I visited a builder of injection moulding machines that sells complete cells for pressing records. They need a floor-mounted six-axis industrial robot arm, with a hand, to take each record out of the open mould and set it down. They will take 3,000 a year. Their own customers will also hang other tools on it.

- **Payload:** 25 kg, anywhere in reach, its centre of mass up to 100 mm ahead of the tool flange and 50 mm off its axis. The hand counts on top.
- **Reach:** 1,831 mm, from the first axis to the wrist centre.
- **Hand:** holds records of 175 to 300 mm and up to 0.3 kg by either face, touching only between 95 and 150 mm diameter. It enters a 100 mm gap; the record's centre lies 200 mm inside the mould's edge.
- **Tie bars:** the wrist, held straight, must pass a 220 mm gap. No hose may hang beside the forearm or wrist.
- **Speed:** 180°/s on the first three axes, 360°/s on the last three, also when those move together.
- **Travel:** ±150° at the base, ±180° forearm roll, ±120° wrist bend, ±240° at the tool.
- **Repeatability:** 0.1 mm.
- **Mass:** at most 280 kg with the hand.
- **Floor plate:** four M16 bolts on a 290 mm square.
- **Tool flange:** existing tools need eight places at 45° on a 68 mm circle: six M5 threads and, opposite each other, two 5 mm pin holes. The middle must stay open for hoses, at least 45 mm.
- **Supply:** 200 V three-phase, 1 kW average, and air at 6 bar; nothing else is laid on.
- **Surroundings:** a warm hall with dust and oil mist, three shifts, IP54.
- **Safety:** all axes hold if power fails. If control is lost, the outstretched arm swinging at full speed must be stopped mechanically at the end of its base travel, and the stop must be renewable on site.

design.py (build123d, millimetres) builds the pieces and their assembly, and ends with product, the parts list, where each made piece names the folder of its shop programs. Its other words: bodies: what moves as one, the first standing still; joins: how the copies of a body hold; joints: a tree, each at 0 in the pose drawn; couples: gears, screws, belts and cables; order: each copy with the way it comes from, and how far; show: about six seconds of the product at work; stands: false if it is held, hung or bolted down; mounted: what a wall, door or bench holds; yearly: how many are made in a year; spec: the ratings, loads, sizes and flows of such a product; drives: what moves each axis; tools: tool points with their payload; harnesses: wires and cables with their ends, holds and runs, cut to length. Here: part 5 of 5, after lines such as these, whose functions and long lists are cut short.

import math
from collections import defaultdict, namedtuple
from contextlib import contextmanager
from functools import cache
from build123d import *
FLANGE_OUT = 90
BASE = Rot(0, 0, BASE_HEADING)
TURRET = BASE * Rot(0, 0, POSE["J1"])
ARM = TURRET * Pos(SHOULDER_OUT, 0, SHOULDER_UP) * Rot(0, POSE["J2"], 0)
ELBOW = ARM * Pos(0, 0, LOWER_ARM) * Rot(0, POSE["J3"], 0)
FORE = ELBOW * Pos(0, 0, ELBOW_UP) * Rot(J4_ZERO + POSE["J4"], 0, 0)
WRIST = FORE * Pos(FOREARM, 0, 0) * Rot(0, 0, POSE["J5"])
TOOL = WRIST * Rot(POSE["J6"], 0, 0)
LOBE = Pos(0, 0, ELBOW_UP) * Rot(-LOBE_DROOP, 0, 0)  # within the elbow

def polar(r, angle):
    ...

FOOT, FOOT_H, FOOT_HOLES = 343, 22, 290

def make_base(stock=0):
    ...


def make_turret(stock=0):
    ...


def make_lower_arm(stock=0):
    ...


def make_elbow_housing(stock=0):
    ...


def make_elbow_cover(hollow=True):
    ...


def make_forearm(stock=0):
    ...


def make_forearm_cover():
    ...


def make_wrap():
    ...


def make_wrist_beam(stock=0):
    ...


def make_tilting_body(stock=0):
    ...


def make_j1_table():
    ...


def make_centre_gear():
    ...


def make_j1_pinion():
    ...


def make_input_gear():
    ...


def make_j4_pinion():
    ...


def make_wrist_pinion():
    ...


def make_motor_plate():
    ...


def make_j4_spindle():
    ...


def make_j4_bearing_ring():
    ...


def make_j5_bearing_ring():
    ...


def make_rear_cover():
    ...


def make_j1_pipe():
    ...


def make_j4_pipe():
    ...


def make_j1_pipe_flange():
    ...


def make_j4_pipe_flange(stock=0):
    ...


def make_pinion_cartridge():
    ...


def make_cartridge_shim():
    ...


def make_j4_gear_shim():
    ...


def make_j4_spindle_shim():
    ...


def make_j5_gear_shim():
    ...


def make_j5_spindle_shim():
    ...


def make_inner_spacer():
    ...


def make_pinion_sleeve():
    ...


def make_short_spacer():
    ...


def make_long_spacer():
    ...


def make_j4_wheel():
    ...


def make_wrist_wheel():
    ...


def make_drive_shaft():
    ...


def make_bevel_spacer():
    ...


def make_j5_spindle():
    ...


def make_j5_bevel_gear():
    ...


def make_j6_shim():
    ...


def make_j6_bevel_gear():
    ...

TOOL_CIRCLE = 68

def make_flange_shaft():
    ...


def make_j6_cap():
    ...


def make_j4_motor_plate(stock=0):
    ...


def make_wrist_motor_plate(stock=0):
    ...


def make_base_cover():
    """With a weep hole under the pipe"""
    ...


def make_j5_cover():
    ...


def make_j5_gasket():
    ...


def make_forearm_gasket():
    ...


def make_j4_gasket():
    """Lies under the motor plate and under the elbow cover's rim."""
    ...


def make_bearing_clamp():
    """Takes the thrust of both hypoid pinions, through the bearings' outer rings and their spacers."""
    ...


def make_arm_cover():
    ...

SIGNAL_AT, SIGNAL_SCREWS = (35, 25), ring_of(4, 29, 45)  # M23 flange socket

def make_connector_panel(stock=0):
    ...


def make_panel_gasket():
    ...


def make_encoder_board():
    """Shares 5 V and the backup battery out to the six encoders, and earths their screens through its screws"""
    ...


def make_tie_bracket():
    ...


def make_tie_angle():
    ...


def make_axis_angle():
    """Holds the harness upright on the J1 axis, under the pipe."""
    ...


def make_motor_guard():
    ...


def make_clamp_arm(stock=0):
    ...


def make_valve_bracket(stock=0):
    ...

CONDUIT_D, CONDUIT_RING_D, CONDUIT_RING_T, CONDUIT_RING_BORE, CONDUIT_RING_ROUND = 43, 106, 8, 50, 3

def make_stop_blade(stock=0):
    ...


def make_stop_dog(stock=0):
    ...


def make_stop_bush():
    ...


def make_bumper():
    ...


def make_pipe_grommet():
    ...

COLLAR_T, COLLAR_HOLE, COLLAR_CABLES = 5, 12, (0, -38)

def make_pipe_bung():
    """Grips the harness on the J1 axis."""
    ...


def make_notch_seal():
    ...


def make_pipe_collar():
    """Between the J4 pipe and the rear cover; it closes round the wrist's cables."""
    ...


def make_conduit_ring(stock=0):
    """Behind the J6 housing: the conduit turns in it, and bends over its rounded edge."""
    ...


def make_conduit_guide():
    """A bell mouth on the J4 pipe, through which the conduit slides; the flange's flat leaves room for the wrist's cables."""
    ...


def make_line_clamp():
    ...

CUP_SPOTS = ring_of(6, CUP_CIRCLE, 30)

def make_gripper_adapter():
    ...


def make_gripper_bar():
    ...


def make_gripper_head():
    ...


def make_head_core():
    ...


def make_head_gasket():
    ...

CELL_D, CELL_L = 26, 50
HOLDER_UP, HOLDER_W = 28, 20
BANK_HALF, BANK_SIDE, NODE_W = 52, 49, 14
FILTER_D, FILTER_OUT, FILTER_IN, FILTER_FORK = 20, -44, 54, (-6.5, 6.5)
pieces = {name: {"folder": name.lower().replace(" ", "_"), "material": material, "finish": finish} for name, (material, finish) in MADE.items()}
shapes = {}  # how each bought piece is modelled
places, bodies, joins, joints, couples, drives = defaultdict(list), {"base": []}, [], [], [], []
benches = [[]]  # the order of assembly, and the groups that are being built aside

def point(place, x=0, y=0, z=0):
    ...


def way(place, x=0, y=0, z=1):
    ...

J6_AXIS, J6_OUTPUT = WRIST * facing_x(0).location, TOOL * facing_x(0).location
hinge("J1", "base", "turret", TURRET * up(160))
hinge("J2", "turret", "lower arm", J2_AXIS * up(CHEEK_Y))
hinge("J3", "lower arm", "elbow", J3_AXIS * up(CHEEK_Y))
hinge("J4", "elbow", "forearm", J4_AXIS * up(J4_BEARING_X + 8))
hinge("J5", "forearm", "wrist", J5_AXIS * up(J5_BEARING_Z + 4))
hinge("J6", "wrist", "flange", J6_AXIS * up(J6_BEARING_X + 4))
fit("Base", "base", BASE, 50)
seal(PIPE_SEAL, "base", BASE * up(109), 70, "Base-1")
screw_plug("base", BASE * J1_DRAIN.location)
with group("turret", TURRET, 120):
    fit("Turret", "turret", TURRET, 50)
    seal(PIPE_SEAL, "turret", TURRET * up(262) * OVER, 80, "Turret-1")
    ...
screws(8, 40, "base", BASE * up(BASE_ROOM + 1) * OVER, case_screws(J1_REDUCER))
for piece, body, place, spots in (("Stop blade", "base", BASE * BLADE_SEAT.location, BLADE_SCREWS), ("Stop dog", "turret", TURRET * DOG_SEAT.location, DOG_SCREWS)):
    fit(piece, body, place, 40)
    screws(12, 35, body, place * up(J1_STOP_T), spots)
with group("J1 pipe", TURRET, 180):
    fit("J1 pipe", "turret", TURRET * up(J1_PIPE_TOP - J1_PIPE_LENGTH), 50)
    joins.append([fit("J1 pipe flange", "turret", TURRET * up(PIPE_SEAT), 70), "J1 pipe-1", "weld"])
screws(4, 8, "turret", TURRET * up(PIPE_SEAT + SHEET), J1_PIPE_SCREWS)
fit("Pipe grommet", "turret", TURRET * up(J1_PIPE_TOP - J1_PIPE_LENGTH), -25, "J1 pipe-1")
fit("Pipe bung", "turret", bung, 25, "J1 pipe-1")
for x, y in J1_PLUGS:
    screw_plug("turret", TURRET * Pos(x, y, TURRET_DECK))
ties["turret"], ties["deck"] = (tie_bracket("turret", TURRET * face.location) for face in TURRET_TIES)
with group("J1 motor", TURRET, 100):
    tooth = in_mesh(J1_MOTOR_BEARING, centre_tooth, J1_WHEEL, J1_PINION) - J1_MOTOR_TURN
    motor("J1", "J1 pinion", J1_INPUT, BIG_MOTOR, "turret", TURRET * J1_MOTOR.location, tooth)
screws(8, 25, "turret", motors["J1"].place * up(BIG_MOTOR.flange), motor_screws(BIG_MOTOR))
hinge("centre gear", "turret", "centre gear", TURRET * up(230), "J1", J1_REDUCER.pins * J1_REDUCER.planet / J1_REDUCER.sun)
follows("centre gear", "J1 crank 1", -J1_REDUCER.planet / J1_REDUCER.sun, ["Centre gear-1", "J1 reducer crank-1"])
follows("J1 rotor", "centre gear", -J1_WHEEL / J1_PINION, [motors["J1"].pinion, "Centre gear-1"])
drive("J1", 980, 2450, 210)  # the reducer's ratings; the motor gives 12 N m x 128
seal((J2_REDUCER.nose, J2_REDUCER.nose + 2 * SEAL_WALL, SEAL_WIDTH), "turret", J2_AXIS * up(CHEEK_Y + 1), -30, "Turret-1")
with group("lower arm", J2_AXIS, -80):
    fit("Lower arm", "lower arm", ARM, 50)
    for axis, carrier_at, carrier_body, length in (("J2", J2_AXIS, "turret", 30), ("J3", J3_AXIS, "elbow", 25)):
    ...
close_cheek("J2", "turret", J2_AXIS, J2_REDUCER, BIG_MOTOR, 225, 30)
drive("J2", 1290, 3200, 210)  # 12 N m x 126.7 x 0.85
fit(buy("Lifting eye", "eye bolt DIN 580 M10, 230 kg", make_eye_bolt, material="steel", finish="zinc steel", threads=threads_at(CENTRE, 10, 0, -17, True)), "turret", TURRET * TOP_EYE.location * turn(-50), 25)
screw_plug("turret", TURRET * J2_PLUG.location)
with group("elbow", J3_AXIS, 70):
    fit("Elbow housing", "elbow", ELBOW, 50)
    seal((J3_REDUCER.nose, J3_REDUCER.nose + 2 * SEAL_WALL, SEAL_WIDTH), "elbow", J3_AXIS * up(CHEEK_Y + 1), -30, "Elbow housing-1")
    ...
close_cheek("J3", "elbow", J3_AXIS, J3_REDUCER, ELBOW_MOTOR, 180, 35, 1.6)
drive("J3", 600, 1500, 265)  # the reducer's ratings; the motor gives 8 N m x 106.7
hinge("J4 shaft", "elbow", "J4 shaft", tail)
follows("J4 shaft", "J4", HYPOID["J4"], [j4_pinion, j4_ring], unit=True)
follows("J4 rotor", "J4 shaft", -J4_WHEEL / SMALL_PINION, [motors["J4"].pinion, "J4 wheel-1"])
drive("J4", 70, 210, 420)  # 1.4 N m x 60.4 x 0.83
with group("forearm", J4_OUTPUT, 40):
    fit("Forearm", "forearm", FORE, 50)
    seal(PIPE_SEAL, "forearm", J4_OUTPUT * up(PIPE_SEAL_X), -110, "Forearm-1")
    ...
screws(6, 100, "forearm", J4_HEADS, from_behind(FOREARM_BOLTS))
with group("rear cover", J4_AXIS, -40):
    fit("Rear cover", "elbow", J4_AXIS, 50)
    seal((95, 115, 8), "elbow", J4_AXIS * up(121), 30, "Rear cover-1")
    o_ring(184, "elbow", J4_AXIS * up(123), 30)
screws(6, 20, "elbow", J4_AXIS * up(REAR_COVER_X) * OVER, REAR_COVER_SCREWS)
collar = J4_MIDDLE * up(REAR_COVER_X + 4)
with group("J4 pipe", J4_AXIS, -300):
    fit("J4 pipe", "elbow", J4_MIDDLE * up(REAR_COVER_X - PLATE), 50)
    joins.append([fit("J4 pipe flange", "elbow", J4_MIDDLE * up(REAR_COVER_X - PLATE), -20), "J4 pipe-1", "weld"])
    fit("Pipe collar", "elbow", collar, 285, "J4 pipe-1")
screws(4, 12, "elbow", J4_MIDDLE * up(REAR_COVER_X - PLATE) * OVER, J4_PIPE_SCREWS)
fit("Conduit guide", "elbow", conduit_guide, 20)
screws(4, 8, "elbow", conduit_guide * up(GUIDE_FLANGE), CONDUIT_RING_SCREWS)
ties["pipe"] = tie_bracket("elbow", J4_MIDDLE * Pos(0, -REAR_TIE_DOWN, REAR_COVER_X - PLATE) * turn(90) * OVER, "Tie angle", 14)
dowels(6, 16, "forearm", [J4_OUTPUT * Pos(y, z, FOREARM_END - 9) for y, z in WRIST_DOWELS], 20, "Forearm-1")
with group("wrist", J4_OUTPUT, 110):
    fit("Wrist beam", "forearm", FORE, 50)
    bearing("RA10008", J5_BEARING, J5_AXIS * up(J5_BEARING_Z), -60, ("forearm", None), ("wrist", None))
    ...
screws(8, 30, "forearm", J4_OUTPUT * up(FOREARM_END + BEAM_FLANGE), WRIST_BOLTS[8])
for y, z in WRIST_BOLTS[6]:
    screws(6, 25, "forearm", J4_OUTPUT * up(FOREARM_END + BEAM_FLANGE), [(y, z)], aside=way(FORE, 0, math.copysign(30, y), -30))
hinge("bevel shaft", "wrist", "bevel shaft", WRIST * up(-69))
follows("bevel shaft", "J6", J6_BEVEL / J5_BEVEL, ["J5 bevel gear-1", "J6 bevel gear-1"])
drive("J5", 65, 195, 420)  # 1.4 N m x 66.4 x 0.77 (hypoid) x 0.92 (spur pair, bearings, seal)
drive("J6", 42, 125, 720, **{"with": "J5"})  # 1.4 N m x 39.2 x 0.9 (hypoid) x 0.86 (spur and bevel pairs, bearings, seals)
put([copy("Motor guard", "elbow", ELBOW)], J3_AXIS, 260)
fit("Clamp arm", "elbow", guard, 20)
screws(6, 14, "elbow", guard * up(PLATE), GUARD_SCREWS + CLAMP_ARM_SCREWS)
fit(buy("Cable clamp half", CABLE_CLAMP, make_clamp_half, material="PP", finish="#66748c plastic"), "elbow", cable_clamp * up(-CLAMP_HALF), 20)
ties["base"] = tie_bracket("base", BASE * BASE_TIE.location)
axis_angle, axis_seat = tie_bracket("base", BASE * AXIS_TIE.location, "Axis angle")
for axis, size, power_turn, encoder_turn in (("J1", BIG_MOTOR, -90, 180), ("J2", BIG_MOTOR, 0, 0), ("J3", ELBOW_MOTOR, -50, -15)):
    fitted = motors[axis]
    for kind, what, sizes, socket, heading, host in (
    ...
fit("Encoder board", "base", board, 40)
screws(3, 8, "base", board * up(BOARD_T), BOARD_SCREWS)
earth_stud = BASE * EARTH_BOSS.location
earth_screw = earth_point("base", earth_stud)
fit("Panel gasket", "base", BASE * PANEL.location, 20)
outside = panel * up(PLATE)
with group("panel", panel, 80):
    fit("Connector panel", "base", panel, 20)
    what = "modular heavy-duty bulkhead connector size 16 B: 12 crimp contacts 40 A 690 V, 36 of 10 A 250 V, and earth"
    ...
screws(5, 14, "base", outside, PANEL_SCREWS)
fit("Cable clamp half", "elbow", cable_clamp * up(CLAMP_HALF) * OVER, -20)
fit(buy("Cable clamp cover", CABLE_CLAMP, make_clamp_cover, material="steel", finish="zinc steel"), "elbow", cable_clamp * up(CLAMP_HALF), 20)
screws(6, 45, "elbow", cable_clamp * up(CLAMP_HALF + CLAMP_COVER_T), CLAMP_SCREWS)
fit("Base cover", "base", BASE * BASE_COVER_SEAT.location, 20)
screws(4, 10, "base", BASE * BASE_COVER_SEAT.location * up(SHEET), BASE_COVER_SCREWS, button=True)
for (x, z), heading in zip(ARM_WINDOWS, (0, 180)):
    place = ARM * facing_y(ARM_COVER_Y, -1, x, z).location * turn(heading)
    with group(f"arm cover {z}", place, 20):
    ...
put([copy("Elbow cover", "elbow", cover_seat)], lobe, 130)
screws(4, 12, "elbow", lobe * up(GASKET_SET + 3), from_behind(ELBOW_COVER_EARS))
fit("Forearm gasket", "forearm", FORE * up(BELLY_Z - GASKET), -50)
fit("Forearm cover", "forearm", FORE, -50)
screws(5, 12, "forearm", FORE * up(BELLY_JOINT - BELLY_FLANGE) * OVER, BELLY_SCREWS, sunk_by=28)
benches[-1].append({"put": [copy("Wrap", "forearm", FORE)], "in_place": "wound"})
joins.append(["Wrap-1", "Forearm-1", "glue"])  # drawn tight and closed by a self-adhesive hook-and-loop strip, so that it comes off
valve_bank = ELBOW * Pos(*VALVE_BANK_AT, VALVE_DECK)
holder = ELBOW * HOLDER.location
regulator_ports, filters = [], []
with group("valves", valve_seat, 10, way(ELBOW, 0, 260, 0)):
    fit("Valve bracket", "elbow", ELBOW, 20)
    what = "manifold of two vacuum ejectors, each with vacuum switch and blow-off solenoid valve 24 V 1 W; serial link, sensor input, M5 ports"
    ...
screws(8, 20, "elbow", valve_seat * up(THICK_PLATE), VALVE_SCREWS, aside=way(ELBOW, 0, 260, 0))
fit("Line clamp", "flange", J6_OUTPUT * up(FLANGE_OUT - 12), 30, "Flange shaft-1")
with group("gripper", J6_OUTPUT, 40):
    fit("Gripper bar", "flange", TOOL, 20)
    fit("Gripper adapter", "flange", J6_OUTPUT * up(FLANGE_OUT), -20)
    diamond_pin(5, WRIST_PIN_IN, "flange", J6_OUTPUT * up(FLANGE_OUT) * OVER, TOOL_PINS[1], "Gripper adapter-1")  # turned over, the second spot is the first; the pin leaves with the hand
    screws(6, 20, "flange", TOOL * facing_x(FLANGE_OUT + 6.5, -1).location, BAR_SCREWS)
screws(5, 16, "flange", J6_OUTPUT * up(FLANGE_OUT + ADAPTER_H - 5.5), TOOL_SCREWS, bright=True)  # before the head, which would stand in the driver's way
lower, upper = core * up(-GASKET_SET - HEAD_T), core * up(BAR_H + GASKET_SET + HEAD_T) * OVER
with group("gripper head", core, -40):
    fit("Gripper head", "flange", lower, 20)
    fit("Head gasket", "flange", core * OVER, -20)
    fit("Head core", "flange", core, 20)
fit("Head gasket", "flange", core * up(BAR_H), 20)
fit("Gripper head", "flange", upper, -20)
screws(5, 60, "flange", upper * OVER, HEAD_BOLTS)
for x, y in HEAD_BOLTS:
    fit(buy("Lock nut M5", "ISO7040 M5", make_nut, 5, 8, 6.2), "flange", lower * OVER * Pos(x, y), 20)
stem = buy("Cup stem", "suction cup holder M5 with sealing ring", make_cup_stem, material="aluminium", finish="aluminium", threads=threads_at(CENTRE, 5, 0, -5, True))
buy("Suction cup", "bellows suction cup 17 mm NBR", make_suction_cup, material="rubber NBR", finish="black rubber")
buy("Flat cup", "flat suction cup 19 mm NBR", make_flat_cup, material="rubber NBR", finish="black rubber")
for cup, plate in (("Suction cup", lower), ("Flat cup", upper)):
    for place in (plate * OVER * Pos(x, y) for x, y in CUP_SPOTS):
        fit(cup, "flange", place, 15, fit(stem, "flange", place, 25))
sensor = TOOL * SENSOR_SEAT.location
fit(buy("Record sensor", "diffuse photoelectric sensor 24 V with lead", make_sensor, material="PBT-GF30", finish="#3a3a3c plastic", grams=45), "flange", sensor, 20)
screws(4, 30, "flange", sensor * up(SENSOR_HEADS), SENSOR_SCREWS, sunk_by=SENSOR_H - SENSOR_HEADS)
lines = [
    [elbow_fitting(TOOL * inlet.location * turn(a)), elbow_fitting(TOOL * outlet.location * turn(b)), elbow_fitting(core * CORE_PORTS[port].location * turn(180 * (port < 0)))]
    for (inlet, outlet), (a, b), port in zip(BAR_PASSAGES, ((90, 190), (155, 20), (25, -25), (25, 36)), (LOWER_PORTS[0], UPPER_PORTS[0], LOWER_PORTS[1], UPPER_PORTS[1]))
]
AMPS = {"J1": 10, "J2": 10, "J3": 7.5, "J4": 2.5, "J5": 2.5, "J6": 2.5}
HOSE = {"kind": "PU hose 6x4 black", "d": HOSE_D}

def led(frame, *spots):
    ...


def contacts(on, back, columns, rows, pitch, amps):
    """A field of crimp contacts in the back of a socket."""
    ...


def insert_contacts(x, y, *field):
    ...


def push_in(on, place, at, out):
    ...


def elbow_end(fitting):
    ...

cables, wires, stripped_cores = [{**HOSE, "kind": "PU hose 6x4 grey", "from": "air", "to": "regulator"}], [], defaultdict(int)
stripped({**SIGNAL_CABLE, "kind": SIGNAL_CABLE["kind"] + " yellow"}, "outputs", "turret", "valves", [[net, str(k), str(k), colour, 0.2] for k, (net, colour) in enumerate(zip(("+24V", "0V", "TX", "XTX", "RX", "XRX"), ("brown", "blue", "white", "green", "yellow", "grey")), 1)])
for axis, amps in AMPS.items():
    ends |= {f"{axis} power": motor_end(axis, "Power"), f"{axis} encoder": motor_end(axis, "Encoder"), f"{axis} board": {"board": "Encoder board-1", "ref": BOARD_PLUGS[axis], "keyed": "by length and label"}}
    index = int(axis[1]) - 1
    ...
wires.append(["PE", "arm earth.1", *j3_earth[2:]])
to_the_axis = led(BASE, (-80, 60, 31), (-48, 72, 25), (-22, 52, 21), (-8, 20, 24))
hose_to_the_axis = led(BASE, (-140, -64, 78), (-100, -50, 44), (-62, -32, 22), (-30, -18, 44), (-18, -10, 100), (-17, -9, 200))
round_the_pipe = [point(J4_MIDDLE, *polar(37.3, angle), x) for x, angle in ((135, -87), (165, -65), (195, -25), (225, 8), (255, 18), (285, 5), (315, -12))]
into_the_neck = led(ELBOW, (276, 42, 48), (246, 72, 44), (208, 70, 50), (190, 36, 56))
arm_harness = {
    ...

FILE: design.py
    "runs": [
        # These lie in bows, so that the panel can be drawn 75 mm out and laid aside
        ["heavy", 175, *led(BASE, (-162, -26, 70), (-130, -46, 62), (-112, -20, 40)), "base"],
        ["light", 195, *led(BASE, (-145, -60, 28), (-100, -50, 20)), "base"],
        ["outputs", 205, "base"],
        *([f"{axis} board", length, "board"] for axis, length in zip(AMPS, (100, 100, 120, 120, 140, 140))),
        {"via": ["board", 218, *led(BASE, (-135, -70, 32), (-160, -40, 32), (-140, -8, 34)), "base"], "cover": "ties"},
        {"via": ["base", 200, *to_the_axis, "axis"], "cover": "braid"},
        {"via": ["axis", 261, "bung"], "cover": "braid"},
        ["air", 530, *hose_to_the_axis, "bung"],
        {"via": ["bung", 98, *led(TURRET, (6, 28, 346)), "deck strip", 74, "deck"], "cover": "braid"},
        {"via": ["bung", 96, *led(TURRET, (-4, -30, 344)), "turret strip", 118, "turret"], "cover": "braid"},
        {"via": ["deck", 215, "J1 power"], "cover": "sleeve"},
        ["deck", 330, "J1 encoder"],
        {"via": ["deck", 140, "J2 power"], "cover": "sleeve"},
        ["deck", 170, "J2 encoder"],
        {"via": ["turret", 570, *led(TURRET, (28, -250, 226), (38, -340, 240), (48, -340, 320), (62, -258, 372)), "shoulder"], "cover": "sleeve"},
        {"via": ["shoulder", 835, *led(ARM, (-36, -226, 150), (-52, -200, 240), (-66, -176, 340), (-74, -176, 500), (-68, -200, 595), (-46, -226, 690)), "arm top"], "cover": "sleeve"},
        {"via": ["shoulder", 80, "arm earth"], "cover": "sleeve"},
        {"via": ["arm top", 830, *led(ARM, (20, -240, 910), (130, -285, 915)), *led(ELBOW, (260, -290, 70), (325, -215, 48), (316, -100, 48)), "elbow"], "cover": "grey sleeve"},
        {"via": ["elbow", 262, *led(ELBOW, (268, 34, 44), (226, 56, 22), (170, 54, -10), (124, 52, -36)), "J3 power"], "cover": "sleeve"},
        ["elbow", 350, *led(ELBOW, (270, 42, 42), (220, 70, 16), (156, 84, -24), (108, 102, -58), (74, 128, -60)), "J3 encoder"],
        ["elbow", 155, *led(ELBOW, (296, 36, 60), (298, 52, 84)), "notch"],
        ["notch", 125, *led(ELBOW * LOBE, (226, 160, -18), (224, 192, -14)), "J4 power"],
        ["notch", 135, *led(ELBOW * LOBE, (224, 160, -24), (219, 192, -27)), "J4 encoder"],
        {"via": ["elbow", 510, *into_the_neck, *led(ELBOW, (160, -5, 40), (104, -16, 42), (76, -24, 90), (40, -44, 158), (48, -54, 206)), "pipe"], "cover": "ties"},
        ["elbow", 535, *into_the_neck, *led(ELBOW, (160, 0, 42), (104, -14, 46), (82, -22, 95), (70, 4, 150), (34, 30, 178)), "valves"],
        ["elbow", 655, *led(ELBOW, (290, 30, 42), (292, 58, 10), (244, 68, -16), (176, 66, -34), (116, 56, -52), (88, 28, -34), (80, 2, 20), (70, -22, 80), (0, -10, 112), (-80, 50, 118)), "regulator"],
        {"via": ["pipe", 360, point(collar, *COLLAR_CABLES), *round_the_pipe, "forearm"], "cover": "braid"},  # greased; the braid takes the rubbing
        *(["forearm", length, end] for end, length in (("J5 power", 80), ("J5 encoder", 90), ("J6 power", 87), ("J6 encoder", 82))),
    ],
    "wires": wires,
    "cables": cables,
}
BOARD_INPUT = ["+5V", "GND", *(f"{axis}_{line}" for axis in AMPS for line in ("D", "XD")), "SCREEN"]
panel_harness = {
    "name": "Encoder lines",
    "after": "Encoder board-1",
    "ends": {"socket": contacts("Signal socket-1", outside * Pos(*SIGNAL_AT, -14), 4, 4, 3.4, 7), "board": {"board": "Encoder board-1", "ref": "J1"}},
    "runs": [["socket", 300, *led(BASE, (-125, -45, 66), (-85, -50, 16), (-35, -70, 22)), "board"]],
    "cables": [{
        "kind": "8x2x0.25 screened cable", "d": 6.8, "from": "socket", "to": "board",
        "cores": [[net, str(k), str(k), ("red", "black", "white", "green")[min(k - 1, 2 + (k - 1) % 2)], 0.75 if k < 3 else 0.01] for k, net in enumerate(BOARD_INPUT, 1)],
    }],
}
battery_harness = {
    "name": "Battery",
    "after": "Encoder board-1",
    "ends": {"case": {"on": "Battery case-1", "by": "lead", "at": point(battery, 0, 22, -CELL_L), "out": way(battery, z=-1), "row": way(battery, 1, 0, 0), "pitch": 4}, "board": {"board": "Encoder board-1", "ref": "J2"}},
    "runs": [{"via": ["case", 380, *led(BASE, (-132, 36, 90), (-136, -20, 92), (-90, -76, 72), (-30, -108, 62), (20, -100, 56)), "board"], "cover": "twisted"}],
    "wires": [["+6V", "case.1", "board.1", "AWG24 red", 0.01], ["GND", "case.2", "board.2", "AWG24 black", 0.01]],
}
earth_harness = {
    "name": "Earth",
    "after": "Encoder board-1",
    "ends": {"socket": insert_contacts(35, 8, 1, 1, 5, 40), "stud": {"on": earth_screw, "by": "ring M5", "at": point(earth_stud), "out": way(BASE, *polar(1, 205), 0), "row": way(earth_stud)}},
    "runs": [["socket", 240, "stud"]],
    "wires": [["PE", "socket.1", "stud.1", "2.5 mm2 green-yellow"]],
}


def hose(name, start, end, *route, colour="black"):
    return {"name": name, "ends": {"in": start, "out": end}, "runs": [["in", *route, "out"]], "cables": [{**HOSE, "kind": f"PU hose 6x4 {colour}", "from": "in", "to": "out"}]}


(_, ejector_air), (onward_air, blow_off_air) = ([elbow_end(port) for port in ports] for ports in regulator_ports)
filter_outlets = [push_in(*bowl, (0, 0, FILTER_OUT), (0, 0, -1)) for bowl in filters]
filter_inlets = [push_in(*bowl, (x, 0, FILTER_IN), (0, 0, 1)) for x in FILTER_FORK for bowl in filters]  # by turns the head's lower and upper face
hoses = [
    hose("Ejector air", ejector_air, elbow_end(bank_ports["supply"]), 265, *led(ELBOW, (-90, 152, 180), (-70, 204, 197), (-54, 246, 176), (-20, 250, 152)), colour="grey"),
    hose("Onward air", elbow_end(bank_ports["onward"]), onward_air, 220, *led(ELBOW, (-20, 156, 156), (-60, 156, 160), (-110, 150, 150), (-122, 134, 132)), colour="grey"),
    hose("Blow-off air", blow_off_air, elbow_end(bank_ports["blow-off"]), 230, *led(ELBOW, (-80, 210, 180), (-44, 228, 166), (0, 228, 142), (50, 230, 140)), colour="grey"),
    hose("Filter line 1", elbow_end(bank_ports["vacuum 0"]), filter_outlets[0], 135, *led(ELBOW, (110, 178, 96), (110, 212, 100), (88, 232, 106))),
    hose("Filter line 2", elbow_end(bank_ports["vacuum 1"]), filter_outlets[1], 180, *led(ELBOW, (84, 210, 60), (44, 216, 42), (0, 218, 50))),
    *(hose(f"Cup line {k}", elbow_end(line[1]), elbow_end(line[2]), *route) for k, (line, route) in enumerate(zip(lines, (
        (215, *led(TOOL, (230, 32, -48), (300, 66, -44))), (105,), (69,), (90, *led(TOOL, (310, -48, -12), (328, -72, -22))),
    )), 1)),
]
# The conduit is a thin-walled, highly flexible sleeve of polyurethane-coated fabric, clamped in the flange and on the valve deck. It slides in its guide and ring:
# J5 draws it out of the bow behind the elbow, and the bow springs back. The hoses lie loose in it, and twist along its whole length.
over_the_valves = led(ELBOW, (-220, 64, 126), (-230, -8, 126), (-176, -60, 147), (-80, -52, 182), (16, -12, 209))
through_the_pipe = led(FORE, *((x, 0, 0) for x in range(60, 500, 30)))
through_the_wrist = [*led(FORE, (500, 5, -2), (600, 16, -4), (700, 32, -6), (780, 38, -5), (840, 28, -2)), *led(WRIST, (-10, 0, 0), (40, 0, 0))]
tool_harness = {
    "name": "Tool hoses",
    "ends": {
        **{f"filter {k}": end for k, end in enumerate(filter_inlets)},
        **{f"tool {k}": elbow_end(line[0]) for k, line in enumerate(lines)},
        "input": {"on": "Valve bank-1", "by": "M8 3", "at": point(valve_bank, -BANK_HALF, -BANK_SIDE - NODE_W / 2, 64), "out": way(valve_bank, -1, 0, 0), "row": way(valve_bank)},
        "sensor": {"on": "Record sensor-1", "by": "lead", "at": point(sensor, -30, 0, 28), "out": way(sensor, -1, 0, 0), "row": way(sensor, 0, 1, 0), "pitch": 1.2},
    },
    "holds": {
        "tail": {"by": "Conduit holder-1", "at": point(holder, z=HOLDER_UP), "along": way(holder, -1, 0, 0)},
        "flange": {"by": "Line clamp-1", "at": point(J6_OUTPUT, z=FLANGE_OUT - 6), "along": way(J6_OUTPUT)},
    },
    "runs": [
        ["filter 0", 220, *led(ELBOW, (-90, 238, 128), (-140, 200, 140)), "tail"],
        ["filter 1", 135, "tail"],
        ["filter 2", 225, *led(ELBOW, (-86, 238, 144), (-134, 198, 156)), "tail"],
        ["filter 3", 140, "tail"],
        ["input", 200, *led(ELBOW, (-100, 96, 170), (-128, 130, 160), (-152, 150, 138)), "tail"],
        {"via": ["tail", 1390, *over_the_valves, *through_the_pipe, *through_the_wrist, "flange"], "cover": f"sleeve {CONDUIT_D - 1}"},
        *(["flange", length, f"tool {k}"] for k, length in enumerate((96, 125, 155, 190))),
        ["flange", 190, *led(TOOL, (122, 10, 0), (128, 36, -22), (116, 32, -54), (128, 10, -72)), "sensor"],
    ],
    "cables": [
        *({**HOSE, "from": f"filter {k}", "to": f"tool {k}"} for k in range(4)),
        {"kind": "3x0.14 robot cable", "d": 3.2, "from": "input", "to": "sensor", "cores": [[net, str(k), str(k), colour, 0.03] for k, (net, colour) in enumerate((("+24V", "brown"), ("RECORD", "black"), ("0V", "blue")), 1)]},
    ],
}
harnesses = [arm_harness, panel_harness, battery_harness, earth_harness, *hoses, tool_harness]


def copies(name, shape=None):
    if shape is None:
        make, sizes = shapes[name]
        shape = make(*sizes)
    return [place * shape for place in places[name]]


product = {
    "name": "Six-axis handling robot, 25 kg, 1831 mm",
    "yearly": 3000,
    "pieces": pieces,
    "bodies": bodies,
    "joins": joins,
    "joints": joints,
    "couples": couples,
    "drives": drives,
    "tools": [{"on": "Flange shaft-1", "at": point(TOOL, FLANGE_OUT), "payload_kg": 25}],
    "harnesses": harnesses,
    "order": benches[0],
    "stands": False,
    "mounted": ["Base-1"],
    "show": [
        {"move": {"J1": -35, "J2": -15, "J3": 5, "J4": -10, "J5": 25, "J6": 0}, "seconds": 1},
        {"move": {"J1": 120, "J2": 25, "J3": -45, "J4": 100, "J5": 70, "J6": -90}, "seconds": 2},
        {"move": {"J1": 135, "J2": 50, "J3": -65, "J4": 106, "J5": 45, "J6": -280}, "seconds": 1.2},
        {"move": {"J1": 0, "J2": 0, "J3": 0, "J4": 0, "J5": 0, "J6": 0}, "seconds": 2},
    ],
    "spec": {
        "grams": 254000,
        "volts": 200,
        "watts": 1000,  # the mean draw
        "ip": 54,
        "mates": [["Flange shaft-1", f"PCD {TOOL_CIRCLE}"], ["Base-1", f"holes {FOOT_HOLES}"]],
        "flows": [  # the first vacuum line: through the bar, and from the head's port to its furthest cup
            {"of": "air", "bar": 1.5, "in": point(lines[0][0][1], 12, 0, 11), "out": point(lines[0][1][1], 12, 0, 11), "bore": 2},
            {"of": "air", "bar": 1.5, "in": point(lines[0][2][1], 12, 0, 11), "out": point(lower, *CUP_SPOTS[0], -14), "bore": 2},
        ],
    },
}

if __name__ == "__main__":
    assembly = Compound(children=[
        *copies("Base", make_base()),  # Base
        *copies("Base cover", make_base_cover()),  # Base cover
        *copies("Connector panel", make_connector_panel()),  # Connector panel
        *copies("Panel gasket", make_panel_gasket()),  # Panel gasket
        *copies("Encoder board", make_encoder_board()),  # Encoder board
        *copies("J1 table", make_j1_table()),  # J1 table
        *copies("Centre gear", make_centre_gear()),  # Centre gear
        *copies("J1 pinion", make_j1_pinion()),  # J1 pinion
        *copies("J1 pipe", make_j1_pipe()),  # J1 pipe
        *copies("J1 pipe flange", make_j1_pipe_flange()),  # J1 pipe flange
        *copies("Pipe grommet", make_pipe_grommet()),  # Pipe grommet
        *copies("Pipe bung", make_pipe_bung()),  # Pipe bung
        *copies("Turret", make_turret()),  # Turret
        *copies("Motor plate", make_motor_plate()),  # Motor plate
        *copies("Input gear", make_input_gear()),  # Input gear
        *copies("Lower arm", make_lower_arm()),  # Lower arm
        *copies("Arm cover", make_arm_cover()),  # Arm cover
        *copies("Stop bush", make_stop_bush()),  # Stop bush
        *copies("Bumper", make_bumper()),  # Bumper
        *copies("Tie bracket", make_tie_bracket()),  # Tie bracket
        *copies("Tie angle", make_tie_angle()),  # Tie angle
        *copies("Axis angle", make_axis_angle()),  # Axis angle
        *copies("Elbow housing", make_elbow_housing()),  # Elbow housing
        *copies("Elbow cover", make_elbow_cover()),  # Elbow cover
        *copies("Notch seal", make_notch_seal()),  # Notch seal
        *copies("Motor guard", make_motor_guard()),  # Motor guard
        *copies("Valve bracket", make_valve_bracket()),  # Valve bracket
        *copies("J4 spindle", make_j4_spindle()),  # J4 spindle
        *copies("J4 bearing ring", make_j4_bearing_ring()),  # J4 bearing ring
        *copies("Pinion cartridge", make_pinion_cartridge()),  # Pinion cartridge
        *copies("Inner spacer", make_inner_spacer()),  # Inner spacer
        *copies("Short spacer", make_short_spacer()),  # Short spacer
        *copies("J4 wheel", make_j4_wheel()),  # J4 wheel
        *copies("J4 pinion", make_j4_pinion()),  # J4 pinion
        *copies("J4 motor plate", make_j4_motor_plate()),  # J4 motor plate
        *copies("J4 gasket", make_j4_gasket()),  # J4 gasket
        *copies("Rear cover", make_rear_cover()),  # Rear cover
        *copies("J4 pipe", make_j4_pipe()),  # J4 pipe
        *copies("J4 pipe flange", make_j4_pipe_flange()),  # J4 pipe flange
        *copies("Pipe collar", make_pipe_collar()),  # Pipe collar
        *copies("Forearm", make_forearm()),  # Forearm
        *copies("Forearm cover", make_forearm_cover()),  # Forearm cover
        *copies("Forearm gasket", make_forearm_gasket()),  # Forearm gasket
        *copies("Wrap", make_wrap()),  # Wrap
        *copies("Wrist motor plate", make_wrist_motor_plate()),  # Wrist motor plate
        *copies("Wrist pinion", make_wrist_pinion()),  # Wrist pinion
        *copies("Wrist wheel", make_wrist_wheel()),  # Wrist wheel
        *copies("Drive shaft", make_drive_shaft()),  # Drive shaft
        *copies("Pinion sleeve", make_pinion_sleeve()),  # Pinion sleeve
        *copies("Long spacer", make_long_spacer()),  # Long spacer
        *copies("Bearing clamp", make_bearing_clamp()),  # Bearing clamp
        *copies("Wrist beam", make_wrist_beam()),  # Wrist beam
        *copies("J5 spindle", make_j5_spindle()),  # J5 spindle
        *copies("Bevel spacer", make_bevel_spacer()),  # Bevel spacer
        *copies("J5 bearing ring", make_j5_bearing_ring()),  # J5 bearing ring
        *copies("J5 gasket", make_j5_gasket()),  # J5 gasket
        *copies("J5 cover", make_j5_cover()),  # J5 cover
        *copies("J5 bevel gear", make_j5_bevel_gear()),  # J5 bevel gear
        *copies("Tilting body", make_tilting_body()),  # Tilting body
        *copies("J6 bevel gear", make_j6_bevel_gear()),  # J6 bevel gear
        *copies("J6 shim", make_j6_shim()),  # J6 shim
        *copies("J6 cap", make_j6_cap()),  # J6 cap
        *copies("Flange shaft", make_flange_shaft()),  # Flange shaft
        *copies("Conduit ring", make_conduit_ring()),  # Conduit ring
        *copies("Line clamp", make_line_clamp()),  # Line clamp
        *copies("Gripper adapter", make_gripper_adapter()),  # Gripper adapter
        *copies("Gripper bar", make_gripper_bar()),  # Gripper bar
        *copies("Gripper head", make_gripper_head()),  # Gripper head
        *copies("Head gasket", make_head_gasket()),  # Head gasket
        *copies("Stop blade", make_stop_blade()),  # Stop blade
        *copies("Stop dog", make_stop_dog()),  # Stop dog
        *copies("Cartridge shim", make_cartridge_shim()),  # Cartridge shim
        *copies("J4 gear shim", make_j4_gear_shim()),  # J4 gear shim
        *copies("J4 spindle shim", make_j4_spindle_shim()),  # J4 spindle shim
        *copies("J5 gear shim", make_j5_gear_shim()),  # J5 gear shim
        *copies("J5 spindle shim", make_j5_spindle_shim()),  # J5 spindle shim
        *copies("Head core", make_head_core()),  # Head core
        *copies("Clamp arm", make_clamp_arm()),  # Clamp arm
        *copies("Conduit guide", make_conduit_guide()),  # Conduit guide
        *copies("Lip seal 60x75x8"),  # Lip seal 60x75x8
        *copies("Screw plug"),  # Screw plug
        *copies("Dowel 20x60"),  # Dowel 20x60
        *copies("Bearing 6815 outer ring"),  # Bearing 6815 outer ring
        *copies("Bearing 6815 inner ring"),  # Bearing 6815 inner ring
        *copies("Bearing 6818 outer ring"),  # Bearing 6818 outer ring
        *copies("Bearing 6818 inner ring"),  # Bearing 6818 inner ring
        *copies("J1 reducer case"),  # J1 reducer case
        *copies("J1 reducer carrier"),  # J1 reducer carrier
        *copies("J1 reducer main bearing"),  # J1 reducer main bearing
        *copies("J1 reducer crank"),  # J1 reducer crank
        *copies("J1 reducer disc A"),  # J1 reducer disc A
        *copies("J1 reducer disc B"),  # J1 reducer disc B
        *copies("O-ring 205"),  # O-ring 205
        *copies("O-ring 220"),  # O-ring 220
        *copies("Screw M12x35"),  # Screw M12x35
        *copies("Lip seal 205x225x10"),  # Lip seal 205x225x10
        *copies("Screw M10x30"),  # Screw M10x30
        *copies("Screw M8x35"),  # Screw M8x35
        *copies("Screw M8x40"),  # Screw M8x40
        *copies("Screw M4x8"),  # Screw M4x8
        *copies("Button screw M5x10"),  # Button screw M5x10
        *copies("Main motor stator"),  # Main motor stator
        *copies("Main motor rotor"),  # Main motor rotor
        *copies("Main motor cap"),  # Main motor cap
        *copies("Main motor winding"),  # Main motor winding
        *copies("Main motor bearing"),  # Main motor bearing
        *copies("Main motor brake"),  # Main motor brake
        *copies("Main motor encoder"),  # Main motor encoder
        *copies("O-ring 110"),  # O-ring 110
        *copies("Screw M5x60"),  # Screw M5x60
        *copies("Screw M8x25"),  # Screw M8x25
        *copies("Lip seal 180x200x10"),  # Lip seal 180x200x10
        *copies("J2 reducer case"),  # J2 reducer case
        *copies("J2 reducer carrier"),  # J2 reducer carrier
        *copies("J2 reducer main bearing"),  # J2 reducer main bearing
        *copies("J2 reducer crank"),  # J2 reducer crank
        *copies("J2 reducer disc A"),  # J2 reducer disc A
        *copies("J2 reducer disc B"),  # J2 reducer disc B
        *copies("O-ring 180"),  # O-ring 180
        *copies("Screw M8x30"),  # Screw M8x30
        *copies("J3 reducer case"),  # J3 reducer case
        *copies("J3 reducer carrier"),  # J3 reducer carrier
        *copies("J3 reducer main bearing"),  # J3 reducer main bearing

        *copies("J3 reducer crank"),  # J3 reducer crank
        *copies("J3 reducer disc A"),  # J3 reducer disc A
        *copies("J3 reducer disc B"),  # J3 reducer disc B
        *copies("O-ring 150"),  # O-ring 150
        *copies("Screw M6x25"),  # Screw M6x25
        *copies("Screw M10x25"),  # Screw M10x25
        *copies("Screw M12x30"),  # Screw M12x30
        *copies("O-ring 156"),  # O-ring 156
        *copies("Screw M6x16"),  # Screw M6x16
        *copies("Screw M5x45"),  # Screw M5x45
        *copies("Lifting eye"),  # Lifting eye
        *copies("Lip seal 150x170x10"),  # Lip seal 150x170x10
        *copies("Bearing RB12016 outer ring"),  # Bearing RB12016 outer ring
        *copies("Bearing RB12016 inner ring"),  # Bearing RB12016 inner ring
        *copies("Screw M5x14"),  # Screw M5x14
        *copies("Lip seal 125x145x10"),  # Lip seal 125x145x10
        *copies("J4 hypoid ring gear"),  # J4 hypoid ring gear
        *copies("Bearing 30202 outer ring"),  # Bearing 30202 outer ring
        *copies("Bearing 30202 inner ring"),  # Bearing 30202 inner ring
        *copies("J4 hypoid pinion"),  # J4 hypoid pinion
        *copies("Key 5x5x9"),  # Key 5x5x9
        *copies("Button screw M5x14"),  # Button screw M5x14
        *copies("Bearing nut"),  # Bearing nut
        *copies("Dowel 5x12"),  # Dowel 5x12
        *copies("Screw M5x16"),  # Screw M5x16
        *copies("Roll motor stator"),  # Roll motor stator
        *copies("Roll motor rotor"),  # Roll motor rotor
        *copies("Roll motor cap"),  # Roll motor cap
        *copies("Roll motor winding"),  # Roll motor winding
        *copies("Roll motor bearing"),  # Roll motor bearing
        *copies("Roll motor brake"),  # Roll motor brake
        *copies("Roll motor encoder"),  # Roll motor encoder
        *copies("Screw M4x16"),  # Screw M4x16
        *copies("Screw M5x12"),  # Screw M5x12
        *copies("Hard washer M10"),  # Hard washer M10
        *copies("Screw M10x35"),  # Screw M10x35
        *copies("Elbow motor stator"),  # Elbow motor stator
        *copies("Elbow motor rotor"),  # Elbow motor rotor
        *copies("Elbow motor cap"),  # Elbow motor cap
        *copies("Elbow motor winding"),  # Elbow motor winding
        *copies("Elbow motor bearing"),  # Elbow motor bearing
        *copies("Elbow motor brake"),  # Elbow motor brake
        *copies("Elbow motor encoder"),  # Elbow motor encoder
        *copies("Bearing 6812 outer ring"),  # Bearing 6812 outer ring
        *copies("Bearing 6812 inner ring"),  # Bearing 6812 inner ring
        *copies("Circlip"),  # Circlip
        *copies("Dowel 5x30"),  # Dowel 5x30
        *copies("Wrist motor stator"),  # Wrist motor stator
        *copies("Wrist motor rotor"),  # Wrist motor rotor
        *copies("Wrist motor cap"),  # Wrist motor cap
        *copies("Wrist motor winding"),  # Wrist motor winding
        *copies("Wrist motor bearing"),  # Wrist motor bearing
        *copies("Wrist motor brake"),  # Wrist motor brake
        *copies("Wrist motor encoder"),  # Wrist motor encoder
        *copies("Button screw M5x40"),  # Button screw M5x40
        *copies("Washer M5"),  # Washer M5
        *copies("Screw M5x35"),  # Screw M5x35
        *copies("Screw M6x100"),  # Screw M6x100
        *copies("Lip seal 95x115x8"),  # Lip seal 95x115x8
        *copies("O-ring 184"),  # O-ring 184
        *copies("Screw M6x20"),  # Screw M6x20
        *copies("Screw M4x12"),  # Screw M4x12
        *copies("Dowel 6x16"),  # Dowel 6x16
        *copies("Bearing RA10008 outer ring"),  # Bearing RA10008 outer ring
        *copies("Bearing RA10008 inner ring"),  # Bearing RA10008 inner ring
        *copies("Screw M3x8"),  # Screw M3x8
        *copies("Lip seal 120x135x7"),  # Lip seal 120x135x7
        *copies("Bearing 32906 outer ring"),  # Bearing 32906 outer ring
        *copies("Bearing 32906 inner ring"),  # Bearing 32906 inner ring
        *copies("J5 hypoid ring gear"),  # J5 hypoid ring gear
        *copies("Screw M5x20"),  # Screw M5x20
        *copies("Shim ring"),  # Shim ring
        *copies("Key 8x7x16"),  # Key 8x7x16
        *copies("J6 hypoid ring gear"),  # J6 hypoid ring gear
        *copies("Thick washer M10"),  # Thick washer M10
        *copies("Button screw M10x20"),  # Button screw M10x20
        *copies("J5 hypoid pinion"),  # J5 hypoid pinion
        *copies("Pinion shim"),  # Pinion shim
        *copies("Bearing 32004 outer ring"),  # Bearing 32004 outer ring
        *copies("Bearing 32004 inner ring"),  # Bearing 32004 inner ring
        *copies("Wrist bearing nut"),  # Wrist bearing nut
        *copies("Dowel 3x14"),  # Dowel 3x14
        *copies("Bearing 6905 outer ring"),  # Bearing 6905 outer ring
        *copies("Bearing 6905 inner ring"),  # Bearing 6905 inner ring
        *copies("J6 hypoid pinion"),  # J6 hypoid pinion
        *copies("Dowel 3x16"),  # Dowel 3x16
        *copies("Button screw M4x10"),  # Button screw M4x10
        *copies("Button screw M5x25"),  # Button screw M5x25
        *copies("Lip seal 56x68x6"),  # Lip seal 56x68x6
        *copies("Bearing RA9008 outer ring"),  # Bearing RA9008 outer ring
        *copies("Bearing RA9008 inner ring"),  # Bearing RA9008 inner ring
        *copies("Screw M4x25"),  # Screw M4x25
        *copies("O-ring 109"),  # O-ring 109
        *copies("Screw M4x14"),  # Screw M4x14
        *copies("Lip seal 95x106x6"),  # Lip seal 95x106x6
        *copies("Screw M4x14 plated"),  # Screw M4x14 plated
        *copies("Screw M6x14"),  # Screw M6x14
        *copies("Power plug"),  # Power plug
        *copies("Encoder plug"),  # Encoder plug
        *copies("Earth lock washer"),  # Earth lock washer
        *copies("Earth screw"),  # Earth screw
        *copies("Base socket"),  # Base socket
        *copies("Socket insert"),  # Socket insert
        *copies("Signal socket"),  # Signal socket
        *copies("Air port"),  # Air port
        *copies("Port nut"),  # Port nut
        *copies("Screw M4x8 plated"),  # Screw M4x8 plated
        *copies("Battery case"),  # Battery case
        *copies("Cell"),  # Cell
        *copies("Battery lid"),  # Battery lid
        *copies("Edge trim"),  # Edge trim
        *copies("Valve bank"),  # Valve bank
        *copies("Regulator"),  # Regulator
        *copies("Regulator knob"),  # Regulator knob
        *copies("Screw M8x20"),  # Screw M8x20
        *copies("Screw M5x16 plated"),  # Screw M5x16 plated
        *copies("Cup stem"),  # Cup stem
        *copies("Suction cup"),  # Suction cup
        *copies("Record sensor"),  # Record sensor
        *copies("Screw M4x30"),  # Screw M4x30
        *copies("Elbow fitting"),  # Elbow fitting
        *copies("Diamond pin 10x20"),  # Diamond pin 10x20
        *copies("Diamond pin 6x20"),  # Diamond pin 6x20
        *copies("Diamond pin 6x12"),  # Diamond pin 6x12
        *copies("Diamond pin 5x12"),  # Diamond pin 5x12
        *copies("Cable clamp half"),  # Cable clamp half
        *copies("Cable clamp cover"),  # Cable clamp cover
        *copies("Screw M6x45"),  # Screw M6x45
        *copies("Valve coil"),  # Valve coil
        *copies("Vacuum switch"),  # Vacuum switch
        *copies("Silencer"),  # Silencer
        *copies("Vacuum filter"),  # Vacuum filter
        *copies("Filter clip"),  # Filter clip
        *copies("Screw M3x10 plated"),  # Screw M3x10 plated
        *copies("Conduit holder"),  # Conduit holder
        *copies("Lock nut M5"),  # Lock nut M5
        *copies("Flat cup"),  # Flat cup
    ])
